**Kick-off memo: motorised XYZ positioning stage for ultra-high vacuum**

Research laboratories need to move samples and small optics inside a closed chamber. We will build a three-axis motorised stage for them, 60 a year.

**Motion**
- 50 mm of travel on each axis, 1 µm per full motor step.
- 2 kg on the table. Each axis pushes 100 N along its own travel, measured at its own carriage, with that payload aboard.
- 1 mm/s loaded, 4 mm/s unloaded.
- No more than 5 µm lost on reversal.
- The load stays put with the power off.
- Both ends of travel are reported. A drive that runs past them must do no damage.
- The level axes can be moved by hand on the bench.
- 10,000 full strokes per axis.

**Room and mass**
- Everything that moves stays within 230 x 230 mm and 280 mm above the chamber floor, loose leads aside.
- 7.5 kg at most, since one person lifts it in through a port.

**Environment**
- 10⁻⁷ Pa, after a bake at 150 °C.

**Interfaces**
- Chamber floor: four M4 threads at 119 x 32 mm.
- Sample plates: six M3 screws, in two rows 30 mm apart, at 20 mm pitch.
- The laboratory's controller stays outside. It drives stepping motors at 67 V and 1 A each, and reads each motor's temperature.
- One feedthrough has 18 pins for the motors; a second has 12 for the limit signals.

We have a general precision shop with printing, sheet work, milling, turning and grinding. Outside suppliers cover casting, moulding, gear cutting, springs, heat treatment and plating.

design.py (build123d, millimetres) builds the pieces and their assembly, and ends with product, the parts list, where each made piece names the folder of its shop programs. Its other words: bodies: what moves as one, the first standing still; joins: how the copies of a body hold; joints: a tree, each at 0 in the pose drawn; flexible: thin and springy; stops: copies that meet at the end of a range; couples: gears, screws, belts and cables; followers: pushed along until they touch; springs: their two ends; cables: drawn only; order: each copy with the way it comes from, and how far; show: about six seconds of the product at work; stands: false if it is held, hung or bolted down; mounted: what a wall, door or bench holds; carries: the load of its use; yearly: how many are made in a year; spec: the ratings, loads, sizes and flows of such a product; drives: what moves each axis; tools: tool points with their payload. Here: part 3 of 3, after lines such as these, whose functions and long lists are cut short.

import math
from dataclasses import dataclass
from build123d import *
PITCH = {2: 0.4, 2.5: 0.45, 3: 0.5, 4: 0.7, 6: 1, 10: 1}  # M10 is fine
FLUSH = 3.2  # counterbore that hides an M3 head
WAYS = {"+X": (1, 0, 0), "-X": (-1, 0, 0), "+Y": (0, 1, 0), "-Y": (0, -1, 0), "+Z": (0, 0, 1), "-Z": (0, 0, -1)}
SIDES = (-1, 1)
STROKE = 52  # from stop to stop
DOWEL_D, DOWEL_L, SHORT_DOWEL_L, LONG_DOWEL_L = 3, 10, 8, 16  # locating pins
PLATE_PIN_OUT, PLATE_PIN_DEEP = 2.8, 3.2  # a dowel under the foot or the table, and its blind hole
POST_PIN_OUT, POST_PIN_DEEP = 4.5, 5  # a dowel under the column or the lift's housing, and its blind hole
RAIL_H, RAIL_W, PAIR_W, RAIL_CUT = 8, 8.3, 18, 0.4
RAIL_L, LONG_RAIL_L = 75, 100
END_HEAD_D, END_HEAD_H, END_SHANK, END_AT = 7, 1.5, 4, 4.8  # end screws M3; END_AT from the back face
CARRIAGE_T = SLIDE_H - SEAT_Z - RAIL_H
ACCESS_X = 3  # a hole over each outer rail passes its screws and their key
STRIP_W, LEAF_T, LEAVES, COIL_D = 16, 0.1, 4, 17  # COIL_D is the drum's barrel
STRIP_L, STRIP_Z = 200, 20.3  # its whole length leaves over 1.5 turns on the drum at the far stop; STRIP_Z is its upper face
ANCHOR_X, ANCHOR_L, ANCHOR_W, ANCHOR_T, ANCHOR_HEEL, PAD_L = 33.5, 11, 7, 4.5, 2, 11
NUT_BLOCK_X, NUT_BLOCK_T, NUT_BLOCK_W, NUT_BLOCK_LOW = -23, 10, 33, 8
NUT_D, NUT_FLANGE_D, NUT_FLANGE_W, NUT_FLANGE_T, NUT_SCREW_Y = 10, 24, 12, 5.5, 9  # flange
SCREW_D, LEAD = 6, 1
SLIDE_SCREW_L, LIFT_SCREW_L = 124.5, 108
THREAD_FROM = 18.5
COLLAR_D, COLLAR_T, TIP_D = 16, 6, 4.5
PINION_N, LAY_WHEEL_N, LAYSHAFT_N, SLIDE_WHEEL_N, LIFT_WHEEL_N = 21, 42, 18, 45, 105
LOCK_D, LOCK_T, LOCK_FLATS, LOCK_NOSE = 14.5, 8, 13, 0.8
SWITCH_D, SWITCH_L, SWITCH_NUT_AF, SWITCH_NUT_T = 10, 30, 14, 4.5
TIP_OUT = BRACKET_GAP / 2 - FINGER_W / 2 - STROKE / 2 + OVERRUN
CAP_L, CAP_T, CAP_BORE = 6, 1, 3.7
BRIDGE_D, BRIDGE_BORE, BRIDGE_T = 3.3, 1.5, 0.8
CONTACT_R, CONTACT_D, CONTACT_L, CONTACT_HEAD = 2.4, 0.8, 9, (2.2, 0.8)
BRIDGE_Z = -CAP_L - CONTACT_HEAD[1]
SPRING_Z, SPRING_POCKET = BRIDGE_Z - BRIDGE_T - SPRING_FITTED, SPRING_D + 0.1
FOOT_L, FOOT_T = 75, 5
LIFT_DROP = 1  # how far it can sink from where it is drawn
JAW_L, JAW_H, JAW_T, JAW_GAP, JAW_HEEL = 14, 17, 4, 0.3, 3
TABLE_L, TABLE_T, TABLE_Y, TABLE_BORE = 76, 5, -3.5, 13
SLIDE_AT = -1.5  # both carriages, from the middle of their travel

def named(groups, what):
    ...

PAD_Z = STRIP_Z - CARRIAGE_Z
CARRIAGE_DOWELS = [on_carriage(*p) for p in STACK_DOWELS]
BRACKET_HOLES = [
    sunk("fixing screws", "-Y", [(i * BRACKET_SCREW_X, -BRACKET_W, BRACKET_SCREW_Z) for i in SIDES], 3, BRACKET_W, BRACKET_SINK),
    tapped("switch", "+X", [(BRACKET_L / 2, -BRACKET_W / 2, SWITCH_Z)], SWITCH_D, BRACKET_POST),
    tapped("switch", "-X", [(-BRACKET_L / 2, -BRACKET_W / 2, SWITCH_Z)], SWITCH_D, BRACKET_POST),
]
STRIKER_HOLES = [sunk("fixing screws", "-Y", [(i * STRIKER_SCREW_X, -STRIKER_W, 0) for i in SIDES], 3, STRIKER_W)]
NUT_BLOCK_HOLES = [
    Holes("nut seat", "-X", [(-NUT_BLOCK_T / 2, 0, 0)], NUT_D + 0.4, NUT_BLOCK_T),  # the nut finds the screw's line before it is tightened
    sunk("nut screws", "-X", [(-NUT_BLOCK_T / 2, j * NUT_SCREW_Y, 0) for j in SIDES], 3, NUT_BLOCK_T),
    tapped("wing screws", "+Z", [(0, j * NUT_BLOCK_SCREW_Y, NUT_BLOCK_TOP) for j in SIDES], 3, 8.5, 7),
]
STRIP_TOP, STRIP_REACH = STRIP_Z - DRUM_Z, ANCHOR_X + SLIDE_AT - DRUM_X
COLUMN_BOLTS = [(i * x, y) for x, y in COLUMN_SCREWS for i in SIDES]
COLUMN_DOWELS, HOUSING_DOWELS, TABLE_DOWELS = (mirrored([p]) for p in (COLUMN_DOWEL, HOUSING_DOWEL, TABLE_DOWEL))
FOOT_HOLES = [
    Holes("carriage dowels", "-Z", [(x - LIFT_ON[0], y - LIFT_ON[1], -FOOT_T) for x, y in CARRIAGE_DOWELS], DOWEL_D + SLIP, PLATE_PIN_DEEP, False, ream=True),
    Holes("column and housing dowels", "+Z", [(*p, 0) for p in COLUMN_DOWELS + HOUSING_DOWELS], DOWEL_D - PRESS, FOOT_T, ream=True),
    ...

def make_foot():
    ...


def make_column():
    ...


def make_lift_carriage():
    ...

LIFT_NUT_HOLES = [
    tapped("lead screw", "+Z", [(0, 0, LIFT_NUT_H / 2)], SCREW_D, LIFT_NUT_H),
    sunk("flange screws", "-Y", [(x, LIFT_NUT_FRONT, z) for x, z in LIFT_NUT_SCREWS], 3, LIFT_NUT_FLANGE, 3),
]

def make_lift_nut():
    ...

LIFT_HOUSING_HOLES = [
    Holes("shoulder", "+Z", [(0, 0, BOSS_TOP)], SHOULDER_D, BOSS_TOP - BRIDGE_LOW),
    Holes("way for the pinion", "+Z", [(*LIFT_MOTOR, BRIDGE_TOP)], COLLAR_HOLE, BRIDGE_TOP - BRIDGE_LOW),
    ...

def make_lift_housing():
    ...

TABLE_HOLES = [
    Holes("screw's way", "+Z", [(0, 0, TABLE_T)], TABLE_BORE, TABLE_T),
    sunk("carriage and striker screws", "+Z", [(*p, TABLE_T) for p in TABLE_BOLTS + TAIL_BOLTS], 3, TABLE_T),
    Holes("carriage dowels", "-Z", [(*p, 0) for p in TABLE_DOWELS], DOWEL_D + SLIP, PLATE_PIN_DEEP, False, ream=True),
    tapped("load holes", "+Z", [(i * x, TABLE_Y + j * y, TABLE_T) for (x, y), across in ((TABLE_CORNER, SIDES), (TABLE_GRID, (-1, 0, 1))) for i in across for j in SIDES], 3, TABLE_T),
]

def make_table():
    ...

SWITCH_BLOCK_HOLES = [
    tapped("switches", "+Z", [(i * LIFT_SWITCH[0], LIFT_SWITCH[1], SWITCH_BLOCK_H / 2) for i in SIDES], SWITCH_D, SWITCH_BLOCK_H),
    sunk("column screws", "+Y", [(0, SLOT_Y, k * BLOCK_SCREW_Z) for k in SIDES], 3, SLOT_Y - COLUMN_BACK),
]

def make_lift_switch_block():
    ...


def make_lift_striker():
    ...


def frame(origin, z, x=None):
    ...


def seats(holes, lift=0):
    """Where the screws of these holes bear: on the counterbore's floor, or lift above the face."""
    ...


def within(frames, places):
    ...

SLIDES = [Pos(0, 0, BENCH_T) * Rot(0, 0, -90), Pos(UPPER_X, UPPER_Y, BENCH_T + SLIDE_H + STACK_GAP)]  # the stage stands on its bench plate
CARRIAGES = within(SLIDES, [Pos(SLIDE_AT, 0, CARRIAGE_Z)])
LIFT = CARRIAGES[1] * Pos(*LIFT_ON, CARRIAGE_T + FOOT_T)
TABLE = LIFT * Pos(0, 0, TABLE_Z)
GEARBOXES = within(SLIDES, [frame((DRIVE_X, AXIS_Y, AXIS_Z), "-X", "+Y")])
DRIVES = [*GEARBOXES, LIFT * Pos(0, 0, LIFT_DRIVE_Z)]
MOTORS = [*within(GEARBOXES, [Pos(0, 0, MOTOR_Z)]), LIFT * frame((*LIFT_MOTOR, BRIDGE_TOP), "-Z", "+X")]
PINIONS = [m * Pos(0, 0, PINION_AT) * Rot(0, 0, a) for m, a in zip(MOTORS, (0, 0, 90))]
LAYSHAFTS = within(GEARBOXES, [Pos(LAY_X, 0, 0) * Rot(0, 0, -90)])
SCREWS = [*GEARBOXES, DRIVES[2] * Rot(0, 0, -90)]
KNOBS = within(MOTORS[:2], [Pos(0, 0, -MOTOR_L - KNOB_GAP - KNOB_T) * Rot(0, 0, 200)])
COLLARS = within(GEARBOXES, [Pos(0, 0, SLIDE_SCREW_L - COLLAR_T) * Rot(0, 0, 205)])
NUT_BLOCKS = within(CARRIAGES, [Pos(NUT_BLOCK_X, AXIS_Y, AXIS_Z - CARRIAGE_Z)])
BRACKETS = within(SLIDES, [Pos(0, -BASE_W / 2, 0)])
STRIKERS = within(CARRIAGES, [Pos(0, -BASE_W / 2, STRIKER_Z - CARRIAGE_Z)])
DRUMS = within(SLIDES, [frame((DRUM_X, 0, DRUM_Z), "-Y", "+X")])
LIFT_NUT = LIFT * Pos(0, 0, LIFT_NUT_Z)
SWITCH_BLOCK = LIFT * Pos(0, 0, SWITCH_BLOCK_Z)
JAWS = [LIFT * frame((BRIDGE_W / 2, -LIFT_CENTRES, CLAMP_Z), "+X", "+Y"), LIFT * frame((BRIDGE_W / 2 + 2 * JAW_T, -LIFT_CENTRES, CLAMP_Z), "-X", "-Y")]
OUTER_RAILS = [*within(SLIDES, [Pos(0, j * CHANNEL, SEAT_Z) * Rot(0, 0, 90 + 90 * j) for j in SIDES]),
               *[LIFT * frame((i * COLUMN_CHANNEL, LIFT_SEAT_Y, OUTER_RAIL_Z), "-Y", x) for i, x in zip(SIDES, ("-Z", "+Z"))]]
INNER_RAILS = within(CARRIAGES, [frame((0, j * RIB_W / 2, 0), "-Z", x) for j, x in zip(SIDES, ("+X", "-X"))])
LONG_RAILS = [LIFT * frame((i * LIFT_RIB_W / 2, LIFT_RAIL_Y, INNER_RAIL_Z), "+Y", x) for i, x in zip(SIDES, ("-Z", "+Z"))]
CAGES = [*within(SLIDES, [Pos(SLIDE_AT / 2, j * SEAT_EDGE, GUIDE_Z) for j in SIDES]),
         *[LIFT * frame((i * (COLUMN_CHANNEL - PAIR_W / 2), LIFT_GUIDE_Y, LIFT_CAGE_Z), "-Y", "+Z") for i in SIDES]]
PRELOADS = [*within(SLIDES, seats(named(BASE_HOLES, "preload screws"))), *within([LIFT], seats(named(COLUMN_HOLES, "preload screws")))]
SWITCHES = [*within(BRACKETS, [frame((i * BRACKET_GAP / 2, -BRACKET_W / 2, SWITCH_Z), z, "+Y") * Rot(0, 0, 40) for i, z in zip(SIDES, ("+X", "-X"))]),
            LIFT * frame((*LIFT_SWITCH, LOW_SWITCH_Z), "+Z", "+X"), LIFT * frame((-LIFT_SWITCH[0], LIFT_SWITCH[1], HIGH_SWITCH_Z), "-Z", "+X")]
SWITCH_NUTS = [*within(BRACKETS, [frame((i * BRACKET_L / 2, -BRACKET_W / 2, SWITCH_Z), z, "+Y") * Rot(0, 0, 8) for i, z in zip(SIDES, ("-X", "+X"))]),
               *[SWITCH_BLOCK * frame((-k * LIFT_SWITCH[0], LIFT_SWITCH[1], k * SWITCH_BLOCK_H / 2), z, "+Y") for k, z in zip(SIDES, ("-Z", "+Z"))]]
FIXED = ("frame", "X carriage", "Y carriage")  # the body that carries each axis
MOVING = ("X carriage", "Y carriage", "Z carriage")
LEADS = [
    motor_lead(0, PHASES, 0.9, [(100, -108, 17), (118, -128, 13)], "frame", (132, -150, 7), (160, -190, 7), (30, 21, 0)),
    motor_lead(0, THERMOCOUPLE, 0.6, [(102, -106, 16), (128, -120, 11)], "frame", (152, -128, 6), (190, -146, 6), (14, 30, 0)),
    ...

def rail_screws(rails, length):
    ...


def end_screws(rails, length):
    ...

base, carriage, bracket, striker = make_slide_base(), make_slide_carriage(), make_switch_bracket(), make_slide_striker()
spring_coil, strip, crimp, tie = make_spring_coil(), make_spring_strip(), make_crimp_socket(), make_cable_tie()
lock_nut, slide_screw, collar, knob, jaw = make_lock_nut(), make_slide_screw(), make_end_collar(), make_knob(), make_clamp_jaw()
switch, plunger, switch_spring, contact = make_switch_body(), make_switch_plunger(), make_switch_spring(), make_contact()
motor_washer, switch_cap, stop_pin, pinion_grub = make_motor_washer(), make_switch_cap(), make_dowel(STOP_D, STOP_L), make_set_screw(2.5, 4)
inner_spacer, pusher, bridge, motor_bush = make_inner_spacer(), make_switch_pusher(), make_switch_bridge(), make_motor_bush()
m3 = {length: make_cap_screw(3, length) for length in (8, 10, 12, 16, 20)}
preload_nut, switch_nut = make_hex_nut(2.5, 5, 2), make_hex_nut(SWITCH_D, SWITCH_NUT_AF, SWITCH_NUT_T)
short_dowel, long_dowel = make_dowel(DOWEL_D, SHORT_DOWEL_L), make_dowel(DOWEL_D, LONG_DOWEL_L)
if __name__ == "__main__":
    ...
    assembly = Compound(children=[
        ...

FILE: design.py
        *[p * m3[12] for p in within(NUT_BLOCKS, seats(named(NUT_BLOCK_HOLES, "nut screws")))],  # Slide nut screw
        *[p * bracket for p in BRACKETS],  # Switch bracket
        *[p * m3[20] for p in within(BRACKETS, seats(named(BRACKET_HOLES, "fixing screws")))],  # Bracket screw
        *[p * striker for p in STRIKERS],  # Slide striker
        *[p * m3[16] for p in within(STRIKERS, seats(STRIKER_HOLES[0]))],  # Striker screw
        *[p * switch for p in SWITCHES],  # Switch body
        *[p * plunger for p in SWITCHES],  # Switch plunger
        *[p * pusher for p in SWITCHES],  # Switch pusher
        *[p * Pos(0, 0, BRIDGE_Z - BRIDGE_T) * bridge for p in SWITCHES],  # Switch bridge
        *[p * Pos(0, 0, SPRING_Z) * switch_spring for p in SWITCHES],  # Switch spring
        *[p * contact for p in within(SWITCHES, [Pos(i * CONTACT_R, 0, BRIDGE_Z) for i in SIDES])],  # Switch contact
        *[p * Pos(0, 0, -CAP_L) * switch_cap for p in SWITCHES],  # Switch cap
        *[p * switch_nut for p in SWITCH_NUTS],  # Switch nut
        LIFT * make_foot(),  # Foot-1
        *[LIFT * p * m3[8] for p in seats(named(FOOT_HOLES, "carriage screws"))],  # Foot screw
        *[CARRIAGES[1] * Pos(*p, CARRIAGE_T + PLATE_PIN_OUT - SHORT_DOWEL_L) * short_dowel for p in CARRIAGE_DOWELS],  # Foot dowel
        *[LIFT * Pos(*p, POST_PIN_OUT - SHORT_DOWEL_L) * short_dowel for p in COLUMN_DOWELS],  # Column dowel
        *[LIFT * Pos(*p, POST_PIN_OUT - SHORT_DOWEL_L) * short_dowel for p in HOUSING_DOWELS],  # Housing dowel
        LIFT * make_column(),  # Column-1
        *[LIFT * frame((*p, FLUSH - FOOT_T), "-Z") * m3[8] for p in COLUMN_BOLTS],  # Column screw
        LIFT * make_lift_carriage(),  # Lift carriage-1
        LIFT_NUT * make_lift_nut(),  # Lift nut-1
        *[LIFT_NUT * p * m3[10] for p in seats(named(LIFT_NUT_HOLES, "flange screws"))],  # Lift nut screw
        LIFT * make_lift_housing(),  # Lift housing-1
        *[LIFT * p * m3[16] for p in seats(named(LIFT_HOUSING_HOLES, "foot screws"))],  # Housing screw
        *[p * jaw for p in JAWS],  # Clamp jaw
        JAWS[0] * Pos(0, 0, 2 * JAW_T) * m3[16],  # Clamp screw-1
        TABLE * make_table(),  # Table-1
        *[TABLE * p * m3[8] for p in seats(named(TABLE_HOLES, "carriage and striker screws"))],  # Table screw
        *[TABLE * Pos(*p, PLATE_PIN_OUT - SHORT_DOWEL_L) * short_dowel for p in TABLE_DOWELS],  # Table dowel
        SWITCH_BLOCK * make_lift_switch_block(),  # Lift switch block-1
        *[SWITCH_BLOCK * p * m3[8] for p in seats(named(SWITCH_BLOCK_HOLES, "column screws"))],  # Switch block screw
        TABLE * make_lift_striker(),  # Lift striker-1
        *[p * crimp for harness in LEADS for p in harness["sockets"]],  # Crimp socket
        *[p * tie for harness in LEADS for p in harness["ties"]],  # Cable tie
    ])

# ================================================================ the product
STEEL, BRONZE, PEEK = "stainless steel 304", "phosphor bronze", "PPS-GF40"
SPRING_STEEL = "stainless spring steel 301"
BRIGHT, GILT, BEIGE, DARK = "stainless steel", "#c9a43e metal", "#c9b78f plastic", "#26262a metal"
AXES = ("X", "Y", "Z")
MOTOR = "UHV hybrid stepper motor 35 x 25.5, 1.8 deg, 1 A, 4.7 ohm, 70 mNm, with type K thermocouple"
GUIDE = "crossed roller guide, size 3, stainless, TiN-coated, with rack and pinion against cage creep"
# A ring of 25 degrees bears C0 / 0.38 = 1.1 kN along its axis.
THRUST_BEARING = "angular contact ball bearing 718/6, 6 x 13 x 3.5, 25 deg, stainless, C0 0.42 kN, with PFPE vacuum grease"


def thread(male, d, start, end):
    return {"male": male, "d": d, "pitch": PITCH[d], "from": list(start), "to": list(end)}


def made(name, material=STEEL, finish=BRIGHT, holes=(), **more):
    """A made piece; its lead screw or switch threads are listed, since made pieces go into them."""
    threads = [thread(False, h.d, p, Vector(p) - Vector(WAYS[h.face]) * h.tap) for h in holes if h.tap and h.d >= SCREW_D for p in h.at]
    return {name: {"folder": name.lower().replace(" ", "_"), "material": material, "finish": finish, **({"threads": threads} if threads else {}), **more}}


def standard(size, *names):
    return {name: {"bought": size, "material": "stainless steel 316", "finish": BRIGHT} for name in names}


def screws(size, *names):
    """The silver keeps them from seizing in the bake."""
    return standard(f"{size}, vented, silver-plated", *names)


def dowels(size, *names):
    return standard(f"{size}, vented by a flat", *names)


def guide_rail(length):
    ends = [thread(False, 3, (i * length / 2, END_AT, RAIL_H / 2), (i * (length / 2 - END_SHANK - 1), END_AT, RAIL_H / 2)) for i in SIDES]
    return {"bought": GUIDE, "material": "stainless steel 420", "finish": GILT, "grams": round(0.45 * length), "threads": ends}


def motor_part(material, finish, grams):
    return {"bought": MOTOR, "material": material, "finish": finish, "grams": grams}


def of(name, axis, each=1):
    """The copies of a piece that belong to one axis."""
    return [f"{name}-{axis * each + k + 1}" for k in range(each)]


def one(name, axis):
    return f"{name}-{axis + 1}"


def point(place, *at):
    return [round(v, 3) for v in (place * Pos(*at)).position]


def way(place, *along):
    return [round(b - a, 3) for a, b in zip(place.position, (place * Pos(*along)).position)]


def put(copies, place, along, travel):
    return {"put": [copies] if isinstance(copies, str) else copies, "from": way(place, *WAYS[along]), "travel": travel}


def group(name, first, *steps):
    return {"group": name, "steps": [{"put": first if isinstance(first, list) else [first]}, *steps]}


SCREW_OF = ("Slide screw-1", "Slide screw-2", "Lift screw-1")
WHEEL_OF = ("Slide wheel-1", "Slide wheel-2", "Lift wheel-1")
ROTOR_OF = ("Slide rotor-1", "Slide rotor-2", "Lift rotor-1")
NUT_OF = ("Slide nut-1", "Slide nut-2", "Lift nut-1")
STRIKER_OF = ("Slide striker-1", "Slide striker-2", "Lift striker-1")
INNER_OF = (of("Inner rail", 0, 2), of("Inner rail", 1, 2), of("Long rail", 0, 2))
TRAVEL_WAY = [way(SLIDES[0], 1, 0, 0), way(SLIDES[1], 1, 0, 0), [0, 0, 1]]
RANGES = [[-STROKE / 2 - SLIDE_AT, STROKE / 2 - SLIDE_AT]] * 2 + [[-LIFT_DROP, STROKE - LIFT_DROP]]


def motor_case(a):
    return [one("Motor stator", a), one("Motor front cap", a), one("Motor rear cap", a), *of("Motor coil", a, 8), *of("Motor bearing", a, 2), one("Motor washer", a), one("Motor bush", a)]


def standing(a):
    """What stands still with an axis's base or column."""
    counts = {"Outer rail": 2, "Outer rail screw": 6, "Outer end screw": 4, "Preload screw": 3, "Preload nut": 3, "Screw bearing outer": 2, "Bearing spacer": 1, "Bearing retainer": 1,
              "Retainer screw": 2, "Motor screw": 4, "Switch body": 2, "Switch spring": 2, "Switch contact": 4, "Switch cap": 2, "Switch nut": 2}
    slide = {"Slide base": 1, "Stop pin": 2, "Drum axle": 1, "Axle set screw": 1, "Spring strip": 1, "Bearing block": 1, "Block screw": 2, "Block dowel": 2, "Gear case": 1, "Case screw": 2,
             "Case dowel": 2, "Lay bearing outer": 2, "Switch bracket": 1, "Bracket screw": 2}
    lift = {"Foot": 1, "Foot screw": 4, "Column": 1, "Column screw": 4, "Lift housing": 1, "Housing screw": 4, "Foot dowel": 2, "Column dowel": 2, "Housing dowel": 2,
            "Clamp jaw": 2, "Clamp screw": 1, "Lift switch block": 1, "Switch block screw": 2}
    own = [c for name, n in slide.items() for c in of(name, a, n)] if a < 2 else ["Stop pin-5", *[c for name, n in lift.items() for c in of(name, 0, n)]]
    return own + motor_case(a) + [c for name, n in counts.items() for c in of(name, a, n)]


def travelling(a):
    """What moves with an axis's carriage."""
    slide = {"Slide carriage": 1, "Inner rail": 2, "Inner rail screw": 6, "Spring anchor": 1, "Anchor screw": 1, "Nut block": 1, "Wing screw": 2, "Slide nut": 1,
             "Slide nut screw": 2, "Slide striker": 1, "Striker screw": 2}
    lift = {"Lift carriage": 1, "Long rail": 2, "Long rail screw": 8, "Lift nut": 1, "Lift nut screw": 4, "Table": 1, "Table screw": 6, "Table dowel": 2, "Lift striker": 1}
    return [c for name, n in (slide if a < 2 else lift).items() for c in of(name, a % 2, n)] + of("Inner end screw", a, 4)


def hinge(name, a, place):
    return {"name": name, "type": "hinge", "on": FIXED[a], "moves": name, "at": point(place, 0, 0, 0), "axis": way(place, 0, 0, 1)}


bodies = {"frame": [*standing(0), "Bench plate-1", *of("Bench screw", 0, 4)], "X carriage": [*travelling(0), "Spacer plate-1", *of("Stacking bolt", 0, 4), *of("Stacking dowel", 0, 2), *standing(1)],
          "Y carriage": travelling(1) + standing(2), "Z carriage": travelling(2)}
joints, couples, followers, springs, stops, joins = [], [], [], [], [], []
CARRIAGE_OF, DOWELS_OF = ("Slide carriage-1", "Slide carriage-2", "Lift carriage-1"), [of(name, 0, 2) for name in ("Stacking dowel", "Foot dowel", "Table dowel")]

for a, axis in enumerate(AXES):
    screw, rotor_name, lay, drum_name = (f"{axis} {word}" for word in ("screw", "rotor", "layshaft", "drum"))
    joints += [{"name": axis, "type": "slide", "on": FIXED[a], "moves": MOVING[a], "at": point(CAGES[2 * a], 0, 0, 0), "axis": TRAVEL_WAY[a], "range": RANGES[a]},
               hinge(screw, a, DRIVES[a]), hinge(rotor_name, a, MOTORS[a])]
    bodies[screw] = [SCREW_OF[a], WHEEL_OF[a], one("Cross pin", a), one("Inner spacer", a), one("Thrust ring", a), *of("Lock nut", a, 2), *of("Screw bearing inner", a, 2)]
    bodies[rotor_name] = [ROTOR_OF[a], one("Pinion", a), one("Pinion collar", a), one("Pinion set screw", a)]
    joins += [[one("Cross pin", a), SCREW_OF[a], "press"], [one("Cross pin", a), WHEEL_OF[a], "press"], *[[pin, CARRIAGE_OF[a], "press"] for pin in DOWELS_OF[a]]]
    couples += [{"follows": screw, "drive": axis, "ratio": 360 / LEAD * (1 if a < 2 else -1), "between": [SCREW_OF[a], NUT_OF[a]]}]
    if a < 2:
        bodies[screw] += [one("End collar", a), one("Collar set screw", a)]
        bodies[rotor_name] += [one("Knob", a), one("Knob set screw", a)]
        bodies[lay] = [one("Layshaft", a), one("Lay wheel", a), one("Wheel set screw", a), *of("Lay bearing inner", a, 2)]
        bodies[drum_name] = [one("Spring drum", a), one("Spring coil", a)]
        joints += [hinge(lay, a, LAYSHAFTS[a]), hinge(drum_name, a, DRUMS[a])]
        couples += [{"follows": lay, "drive": screw, "ratio": -SLIDE_WHEEL_N / LAYSHAFT_N, "between": [one("Layshaft", a), WHEEL_OF[a]]},
                    {"follows": rotor_name, "drive": lay, "ratio": -LAY_WHEEL_N / PINION_N, "between": [one("Pinion", a), one("Lay wheel", a)]}]
        stops += [{"joint": axis, "at": at, "between": [one("Nut block", a), pin]} for at, pin in zip(RANGES[a], of("Stop pin", a, 2))]
        joins += [[pin, one("Slide base", a), "press"] for pin in of("Stop pin", a, 2) + of("Block dowel", a, 2)]
        joins += [[pin, one("Bearing block", a), "press"] for pin in of("Case dowel", a, 2)]
        springs += [{"copy": one("Spring strip", a), "from": [FIXED[a], point(DRUMS[a], 0, STRIP_TOP, 0)], "to": [MOVING[a], point(CARRIAGES[a], ANCHOR_X, 0, PAD_Z)]}]
    else:
        couples += [{"follows": rotor_name, "drive": screw, "ratio": LIFT_WHEEL_N / PINION_N, "between": [one("Pinion", a), WHEEL_OF[a]]}]
        stops += [{"joint": axis, "at": at, "between": ["Lift carriage-1", "Stop pin-5"]} for at in RANGES[a]]
        joins += [["Stop pin-5", "Column-1", "press"], *[[pin, "Foot-1", "press"] for pin in of("Column dowel", 0, 2) + of("Housing dowel", 0, 2)]]
    for k in range(2):
        n, cage_name, switch_name = 2 * a + k, f"{axis} cage {k + 1}", f"{axis} switch {k + 1}"
        bodies[cage_name], bodies[switch_name] = [one("Roller cage", n)], [one("Switch plunger", n), one("Switch pusher", n), one("Switch bridge", n)]
        joints += [{"name": cage_name, "type": "slide", "on": FIXED[a], "moves": cage_name, "at": point(CAGES[n], 0, 0, 0), "axis": TRAVEL_WAY[a], "range": [v / 2 for v in RANGES[a]]},
                   {"name": switch_name, "type": "slide", "on": FIXED[a], "moves": switch_name, "at": point(SWITCHES[n], 0, 0, 0), "axis": way(SWITCHES[n], 0, 0, 1), "range": [-TIP_OUT, 0]}]
        # A cage rolls half as far as its carriage
        couples += [{"follows": cage_name, "drive": axis, "ratio": 0.5, "unit": True, "between": [one("Roller cage", n), INNER_OF[a][k]]}]
        followers += [{"joint": switch_name, "between": [one("Switch plunger", n), STRIKER_OF[a]], "toward": 1}]
        springs += [{"copy": one("Switch spring", n), "from": [FIXED[a], point(SWITCHES[n], 0, 0, SPRING_Z)], "to": [switch_name, point(SWITCHES[n], 0, 0, BRIDGE_Z - BRIDGE_T)]}]
        joins += [[one("Switch plunger", n), one("Switch pusher", n), "glue"], [one("Switch cap", n), one("Switch body", n), "glue"]]


def switch_group(n):
    """The contacts come with their leads crimped on."""
    place, name = SWITCHES[n], f"plunger {n + 1}"
    return group(f"switch {n + 1}", one("Switch body", n), put(one("Switch spring", n), place, "+Z", 15), put(one("Switch bridge", n), place, "+Z", 10), put(of("Switch contact", n, 2), place, "+Z", 20),
                 group(name, one("Switch pusher", n), put(one("Switch plunger", n), place, "+Z", 4)), put("@" + name, place, "+Z", 12), put(one("Switch cap", n), place, "+Z", 10))


def switch_steps(n, along):
    """Builds a switch, screws it in and locks it."""
    return [switch_group(n), put(f"@switch {n + 1}", SWITCHES[n], "-Z", along), put(one("Switch nut", n), SWITCHES[n], "-Z", 18)]


def motor_steps(a):
    place, name = MOTORS[a], f"{AXES[a]} motor"
    knob_steps = [put(one("Knob", a), place, "-Z", 12), put(one("Knob set screw", a), KNOBS[a], "+X", 12)] if a < 2 else []
    return [group(name, motor_case(a) + [ROTOR_OF[a]], put(one("Pinion collar", a), place, "+Z", 12), put(one("Pinion", a), place, "+Z", 12), put(one("Pinion set screw", a), PINIONS[a], "+Y", 8)),
            put("@" + name, place, "-Z", 25), put(of("Motor screw", a, 4), place, "-Z", 35), *knob_steps]


def spindle_steps(a):
    """Bearings, pinned screw and lock nuts, into a bearing block or the lift's housing."""
    place, name = DRIVES[a], f"{AXES[a]} pinned screw"
    low, high = zip(of("Screw bearing outer", a, 2), of("Screw bearing inner", a, 2))
    return [put(list(low), place, "+Z", 35),
            group(name, SCREW_OF[a], put(WHEEL_OF[a], place, "-Z", 10), put(one("Cross pin", a), SCREWS[a], "+X", 30)), put("@" + name, place, "-Z", 130),
            *[put(copies, place, "+Z", 120) for copies in (one("Inner spacer", a), one("Bearing spacer", a), list(high), one("Bearing retainer", a))],
            put(of("Retainer screw", a, 2), place, "+Z", 25),
            put(one("Thrust ring", a), place, "+Z", 110), *[put(nut, place, "+Z", 110) for nut in of("Lock nut", a, 2)]]


def rail_screw_steps(a, k):
    """Screws one outer rail down. A slide's carriage is run along until its access hole, and with it the rollers, stand at each screw in turn."""
    names = of("Outer rail screw", 2 * a + k, 3)
    if a == 2:
        return [put(names, LIFT, "-Y", 18)]
    riding = [CARRIAGE_OF[a], *DOWELS_OF[a], *INNER_OF[a], *of("Inner rail screw", a, 6), *of("Inner end screw", a, 4)]
    steps = []
    for name, at in zip(names, rail_screws([OUTER_RAILS[2 * a + k]], RAIL_L)):
        run = (CARRIAGES[a].inverse() * at).position.X - ACCESS_X
        aside = {copy: way(SLIDES[a], run * share, 0, 0) for copies, share in ((riding, 1), (of("Roller cage", a, 2), 0.5)) for copy in copies}
        steps.append({**put(name, SLIDES[a], "+Z", 25), "aside": aside})
    return steps


def guide_steps(a):
    """Cages and outer rails are laid on the carriage from the sides, each pinion meshing at its racks' marks, and the pack is lowered into its channel.
    One rail is screwed to its shoulder; the other is set by the adjusters, and locked last."""
    place, up, down, along, sides = (SLIDES[a], "+Z", "-Z", "X", ("-Y", "+Y")) if a < 2 else (LIFT, "-Y", "+Y", "Z", ("-X", "+X"))
    inner_screws = of("Inner rail screw", a, 6) if a < 2 else of("Long rail screw", 0, 8)
    ends, name = {"+": [], "-": []}, f"{AXES[a]} guide"
    rails = [*OUTER_RAILS[2 * a:2 * a + 2], *(INNER_RAILS + LONG_RAILS)[2 * a:2 * a + 2]]
    for screw, at in zip(of("Outer end screw", a, 4) + of("Inner end screw", a, 4), end_screws(rails, RAIL_L)):
        ends["+" if Vector(way(at, 0, 0, 1)).dot(Vector(TRAVEL_WAY[a])) > 0 else "-"].append(screw)
    return [group(name, CARRIAGE_OF[a], put(DOWELS_OF[a], place, "+Z", 10), put(INNER_OF[a], place, down, 12), put(inner_screws, place, down, 15),
                  *[put(one(piece, 2 * a + k), place, side, 30) for k, side in enumerate(sides) for piece in ("Roller cage", "Outer rail")],
                  *[put(names, place, sign + along, 10) for sign, names in ends.items()]),
            put("@" + name, place, up, 20), *rail_screw_steps(a, 1),
            *[step for k, (screw, nut) in enumerate(zip(of("Preload screw", a, 3), of("Preload nut", a, 3)))
              for step in (group(f"{AXES[a]} adjuster {k + 1}", screw, put(nut, PRELOADS[3 * a + k], "-Z", 10)), put(f"@{AXES[a]} adjuster {k + 1}", place, sides[0], 12))],
            *rail_screw_steps(a, 0)]


def base_steps(a):
    place = SLIDES[a]
    return [put(of("Stop pin", a, 2) + of("Block dowel", a, 2), place, "+Y", 12),
            group(f"{AXES[a]} drum", one("Spring drum", a), {"put": [one("Spring coil", a), one("Spring strip", a)], "in_place": "wound"}), put(f"@{AXES[a]} drum", place, "+Z", 30),
            put(one("Drum axle", a), place, "+Y", 60), put(one("Axle set screw", a), place, "-Z", 12)]


def slide_steps(a):
    place, box, axis = SLIDES[a], GEARBOXES[a], AXES[a]
    near, far = zip(of("Lay bearing outer", a, 2), of("Lay bearing inner", a, 2))
    return [*guide_steps(a), put(one("Spring anchor", a), place, "+X", 45), put(one("Anchor screw", a), place, "+Z", 22),
            group(f"{axis} drive", one("Bearing block", a), put(of("Case dowel", a, 2), box, "-Z", 12), put(list(far), box, "-Z", 12), *spindle_steps(a),
                  group(f"{axis} nut", one("Nut block", a), put(one("Slide nut", a), place, "+X", 15), put(of("Slide nut screw", a, 2), place, "-X", 18)), put(f"@{axis} nut", box, "+Z", 50),
                  put(one("End collar", a), box, "+Z", 10), put(one("Collar set screw", a), COLLARS[a], "+X", 10),
                  group(f"{axis} layshaft", one("Layshaft", a), put(one("Lay wheel", a), box, "-Z", 14), put(one("Wheel set screw", a), LAYSHAFTS[a], "+X", 10)), put(f"@{axis} layshaft", box, "-Z", 15),
                  put(list(near), box, "-Z", 6), put(one("Gear case", a), box, "-Z", 25), put(of("Case screw", a, 2), box, "-Z", 25), *motor_steps(a)),
            put(f"@{axis} drive", place, "+Y", 45), put(of("Block screw", a, 2), place, "+Y", 45), put(of("Wing screw", a, 2), place, "+Z", 14),
            put(one("Switch bracket", a), place, "-Y", 15), put(of("Bracket screw", a, 2), place, "-Y", 28), *switch_steps(2 * a, 22), *switch_steps(2 * a + 1, 22),
            put(one("Slide striker", a), place, "-Y", 22), put(of("Striker screw", a, 2), place, "-Y", 22)]


order = [
    {"put": ["Slide base-1"]}, *base_steps(0), *slide_steps(0),
    put("Bench plate-1", SLIDES[0], "-Z", 15), put(of("Bench screw", 0, 4), SLIDES[0], "+Z", 25),
    put("Spacer plate-1", LIFT, "+Z", 15), group("Y base", "Slide base-2", *base_steps(1)), put("@Y base", LIFT, "+Z", 20), put(of("Stacking bolt", 0, 4), LIFT, "+Z", 35), *slide_steps(1),
    group("lift", "Foot-1", put(of("Column dowel", 0, 2) + of("Housing dowel", 0, 2), LIFT, "+Z", 10),
          group("Z drive", "Lift housing-1", *spindle_steps(2), put("Lift nut-1", LIFT, "+Z", 72), *motor_steps(2),
                *[put(name, LIFT, "+X", 8) for name in of("Clamp jaw", 0, 2)], put("Clamp screw-1", LIFT, "+X", 20)),
          put("@Z drive", LIFT, "+Z", 15), put(of("Housing screw", 0, 4), LIFT, "+Z", 20),
          group("column", "Column-1", put("Stop pin-5", LIFT, "+Y", 14), *guide_steps(2)),
          put("@column", LIFT, "+Z", 115), put(of("Column screw", 0, 4), LIFT, "-Z", 14), put(of("Lift nut screw", 0, 4), LIFT, "-Y", 16)),
    put("@lift", LIFT, "+Z", 20), put(of("Foot screw", 0, 4), LIFT, "+Z", 14),
    put("Lift switch block-1", LIFT, "+Y", 10), put(of("Switch block screw", 0, 2), LIFT, "+Y", 35), put("Lift striker-1", LIFT, "+Y", 30), *switch_steps(4, 28),
    switch_group(5), put("Switch nut-6", LIFT, "+Y", 20), put("@switch 6", LIFT, "-Z", 32),
    put("Table-1", LIFT, "+Z", 10), put(of("Table screw", 0, 6), LIFT, "+Z", 14),
]

# Supplies, all in the controller outside the chamber; the emergency stop there cuts the 67 V.
#   67 V, 1 A a motor, both phases together, and less at rest: one bipolar chopper for each motor, through its four phase leads (0.6 mm copper in polyimide, sockets rated 5 A).
#   Type K inputs: each motor's thermocouple pair; the drive stops at 175 C. With the phases they fill one 18-pin feedthrough.
#   5 V, 5 mA: two limit inputs an axis, each through one normally closed switch and its pair of leads; a second feedthrough takes these 12.
# The stage has no brake, encoder, fan or board; the screws lock themselves. The leads end in loose crimp sockets, and the ties come off before a bake.
cables = [wire for harness in LEADS for wire in harness["wires"]]
socket_names = iter(of("Crimp socket", 0, len(cables)))
for n, harness in enumerate(LEADS):
    ends = [next(socket_names) for _ in harness["sockets"]]
    bodies[harness["body"]] += [*ends, *of("Cable tie", n, 2)]
    order += [{"put": ends, "from": [0, 0, 1], "travel": 5}, {"put": of("Cable tie", n, 2), "in_place": "tied"}]

product = {
    "name": "Motorised XYZ vacuum stage",
    "yearly": 60,
    "pieces": {
        **made("Slide base"), **made("Slide carriage"), **made("Spacer plate"), **made("Bench plate"), **made("Switch bracket", holes=BRACKET_HOLES), **made("Slide striker"), **made("Nut block"),
        **made("Slide nut", BRONZE, "bronze", threads=[thread(False, SCREW_D, (0, 0, -NUT_FLANGE_T), (0, 0, NUT_BLOCK_T))]),
        **made("Spring drum", BRONZE, "#c9a86a metal"), **made("Spring anchor"), **made("Bearing block"), **made("Gear case"), **made("Bearing retainer"), **made("Bearing spacer"), **made("Thrust ring"),
        **made("Inner spacer"), **made("Lock nut", threads=[thread(False, SCREW_D, (0, 0, 0), (0, 0, LOCK_T))]),
        **made("Slide screw", finish=DARK, threads=[thread(True, SCREW_D, (0, 0, THREAD_FROM), (0, 0, SLIDE_SCREW_L - COLLAR_T))]),
        **made("Lift screw", finish=DARK, threads=[thread(True, SCREW_D, (0, 0, THREAD_FROM), (0, 0, LIFT_SCREW_L))]),
        **made("End collar"), **made("Knob"), **made("Pinion"), **made("Pinion collar"), **made("Layshaft"),
        **made("Lay wheel", BRONZE, "bronze"), **made("Slide wheel", BRONZE, "bronze"), **made("Lift wheel", BRONZE, DARK),
        **made("Foot"), **made("Column"), **made("Lift carriage"), **made("Lift nut", BRONZE, "#c9ad6a metal", LIFT_NUT_HOLES), **made("Lift housing"), **made("Table"),
        **made("Lift switch block", holes=SWITCH_BLOCK_HOLES), **made("Lift striker"), **made("Clamp jaw", PEEK, BEIGE),
        **made("Switch body", PEEK, BEIGE, threads=[thread(True, SWITCH_D, (0, 0, -SWITCH_L), (0, 0, 0))]), **made("Switch plunger", BRONZE, "gold"), **made("Switch cap", PEEK, BEIGE),
        **made("Switch spring", SPRING_STEEL), **made("Switch pusher", PEEK, BEIGE), **made("Switch bridge", BRONZE, "gold"),
        "Switch contact": {"bought": "headed contact pin 0.8 x 9 with crimp barrel for a 0.6 conductor, gold plated, 3 A", "material": BRONZE, "finish": "gold", "grams": 0.1},
        "Switch nut": {"bought": "hexagon lock nut M10x1, 14 across flats, stainless", "material": STEEL, "finish": BRIGHT, "grams": 3.2, "threads": [thread(False, SWITCH_D, (0, 0, 0), (0, 0, SWITCH_NUT_T))]},
        "Outer rail": guide_rail(RAIL_L), "Inner rail": guide_rail(RAIL_L), "Long rail": guide_rail(LONG_RAIL_L),
        "Roller cage": {"bought": GUIDE, "material": "stainless steel 420", "finish": BRIGHT, "grams": 2},
        **{name: {"bought": "flat-head end screw M3 x 4 for guide rails, vented, silver-plated", "material": STEEL, "finish": BRIGHT, "grams": 0.6, "threads": [thread(True, 3, (0, 0, 0), (0, 0, -END_SHANK))]}
           for name in ("Outer end screw", "Inner end screw")},
        **{name: {"bought": f"laminated constant-force spring 8 N, {LEAVES} leaves {STRIP_W} x {LEAF_T}, {STRIP_L} long", "material": SPRING_STEEL, "finish": "#c9a06a metal", "grams": grams, "flexible": True}
           for name, grams in (("Spring coil", 6), ("Spring strip", 4))},
        "Crimp socket": {"bought": "crimp socket contact 1.5 mm for a vacuum feedthrough, 5 A", "material": BRONZE, "finish": "nickel", "grams": 0.2},
        "Cable tie": {"bought": "cable tie 2.5 x 100", "material": "PA6", "finish": "black plastic", "grams": 0.1},
        "Motor front cap": motor_part(STEEL, BRIGHT, 40), "Motor rear cap": motor_part(STEEL, BRIGHT, 34), "Motor stator": motor_part("electrical steel M270-35A", "#2b2b30 paint", 62),
        "Motor coil": motor_part("copper", "copper", 2.5), "Motor bearing": motor_part("stainless steel 420", BRIGHT, 2),
        "Motor washer": motor_part(SPRING_STEEL, BRIGHT, 0.05), "Motor bush": motor_part(PEEK, BEIGE, 0.06),
        "Slide rotor": motor_part("stainless steel 420", BRIGHT, 30), "Lift rotor": motor_part("stainless steel 420", BRIGHT, 29),
        **{name: {"bought": THRUST_BEARING, "material": "stainless steel 420", "finish": BRIGHT, "grams": grams} for name, grams in (("Screw bearing outer", 1.3), ("Screw bearing inner", 0.6))},
        **{name: {"bought": "BEARING 683, open, stainless, with PFPE vacuum grease", "material": "stainless steel 420"} for name in ("Lay bearing outer", "Lay bearing inner")},
        "Cross pin": {"bought": "slotted spring pin ISO 8752 2 x 10, stainless", "material": SPRING_STEEL, "finish": BRIGHT, "grams": 0.15},
        **screws("ISO4762 M3x8", "Long rail screw", "Wing screw", "Foot screw", "Column screw", "Table screw", "Switch block screw"),
        **screws("ISO4762 M3x10", "Outer rail screw", "Inner rail screw", "Lift nut screw"), **screws("ISO4762 M3x12", "Slide nut screw"),
        **screws("ISO4762 M3x16", "Anchor screw", "Striker screw", "Housing screw", "Clamp screw"), **screws("ISO4762 M3x20", "Bracket screw"),
        **screws("ISO7380 M3x10", "Retainer screw"), **screws("ISO4762 M2.5x8", "Preload screw"), **screws("ISO4762 M2.5x20", "Case screw"),
        **screws("ISO4762 M4x16", "Block screw", "Bench screw"), **screws("ISO4762 M4x25", "Stacking bolt"), **screws("ISO7380 M3x30", "Motor screw"), **standard("ISO4032 M2.5", "Preload nut"),
        **standard("ISO4026 M3x5", "Axle set screw", "Collar set screw", "Knob set screw"), **standard("ISO4026 M2.5x3", "Wheel set screw"), **standard("ISO4026 M2.5x4", "Pinion set screw"),
        **dowels("ISO2338 5x12", "Stop pin"), **dowels("ISO2338 3x10", "Block dowel"), **dowels("ISO2338 2.5x8", "Case dowel"), **standard("ISO2338 5x40", "Drum axle"),
        **dowels("ISO2338 3x16", "Stacking dowel"), **dowels("ISO2338 3x8", "Foot dowel", "Column dowel", "Housing dowel", "Table dowel"),
    },
    "bodies": bodies, "joins": joins, "joints": joints, "stops": stops, "couples": couples, "followers": followers, "springs": springs, "cables": cables, "order": order,
    # The lead screws carry a dry film of MoS2. They, their nuts, the gears, rollers and drum axles get a film of PFPE vacuum grease, which bears the bake: friction 0.1 to 0.2.
    # Running at half of 70 mNm through 5:1 gears of 90%, a motor gives 250 N at a friction of 0.15 and 200 N at 0.2; the loaded lift needs 126 N.
    # The ratings are thrust along each screw. Each nut is lapped to its own screw, and keeps 0.01 of play or more once the film is on; the drum's spring or the lift's weight holds it to one side.
    "drives": [{"joint": axis, "by": [one("Motor stator", a), ROTOR_OF[a]], "rated": 100, "peak": 200, "speed": 4} for a, axis in enumerate(AXES)],
    "tools": [{"on": "Table-1", "at": point(TABLE, 0, TABLE_Y, TABLE_T), "payload_kg": 2}],
    # In use four M4 screws hold it to the chamber's floor. Until then they hold it to the bench plate, on which it tips at about 17 degrees with the load raised;
    # on its bare base it would tip at about 7 degrees when loaded at the end of Y.
    "stands": False, "mounted": ["Slide base-1"],
    "carries": [{"on": ["Table-1"], "newtons": 20}],
    "show": [{"move": {"Z": 50.5}, "seconds": 1.4}, {"move": {"X": 27}, "seconds": 0.9}, {"move": {"Y": 27}, "seconds": 0.9}, {"move": {"X": -24}, "seconds": 1.2},
             {"move": {"Y": -24}, "seconds": 1.2}, {"move": {"X": 0, "Y": 0, "Z": 0}, "seconds": 1.4}],
    "spec": {"grams": 7200,  # 6300 without the bench plate, which stays outside the chamber
             "work": [{"drive": axis + " rotor", "by": "motor", "out": axis, "travel": 50, "newtons": 100, "rated": 35} for axis in AXES]},
}
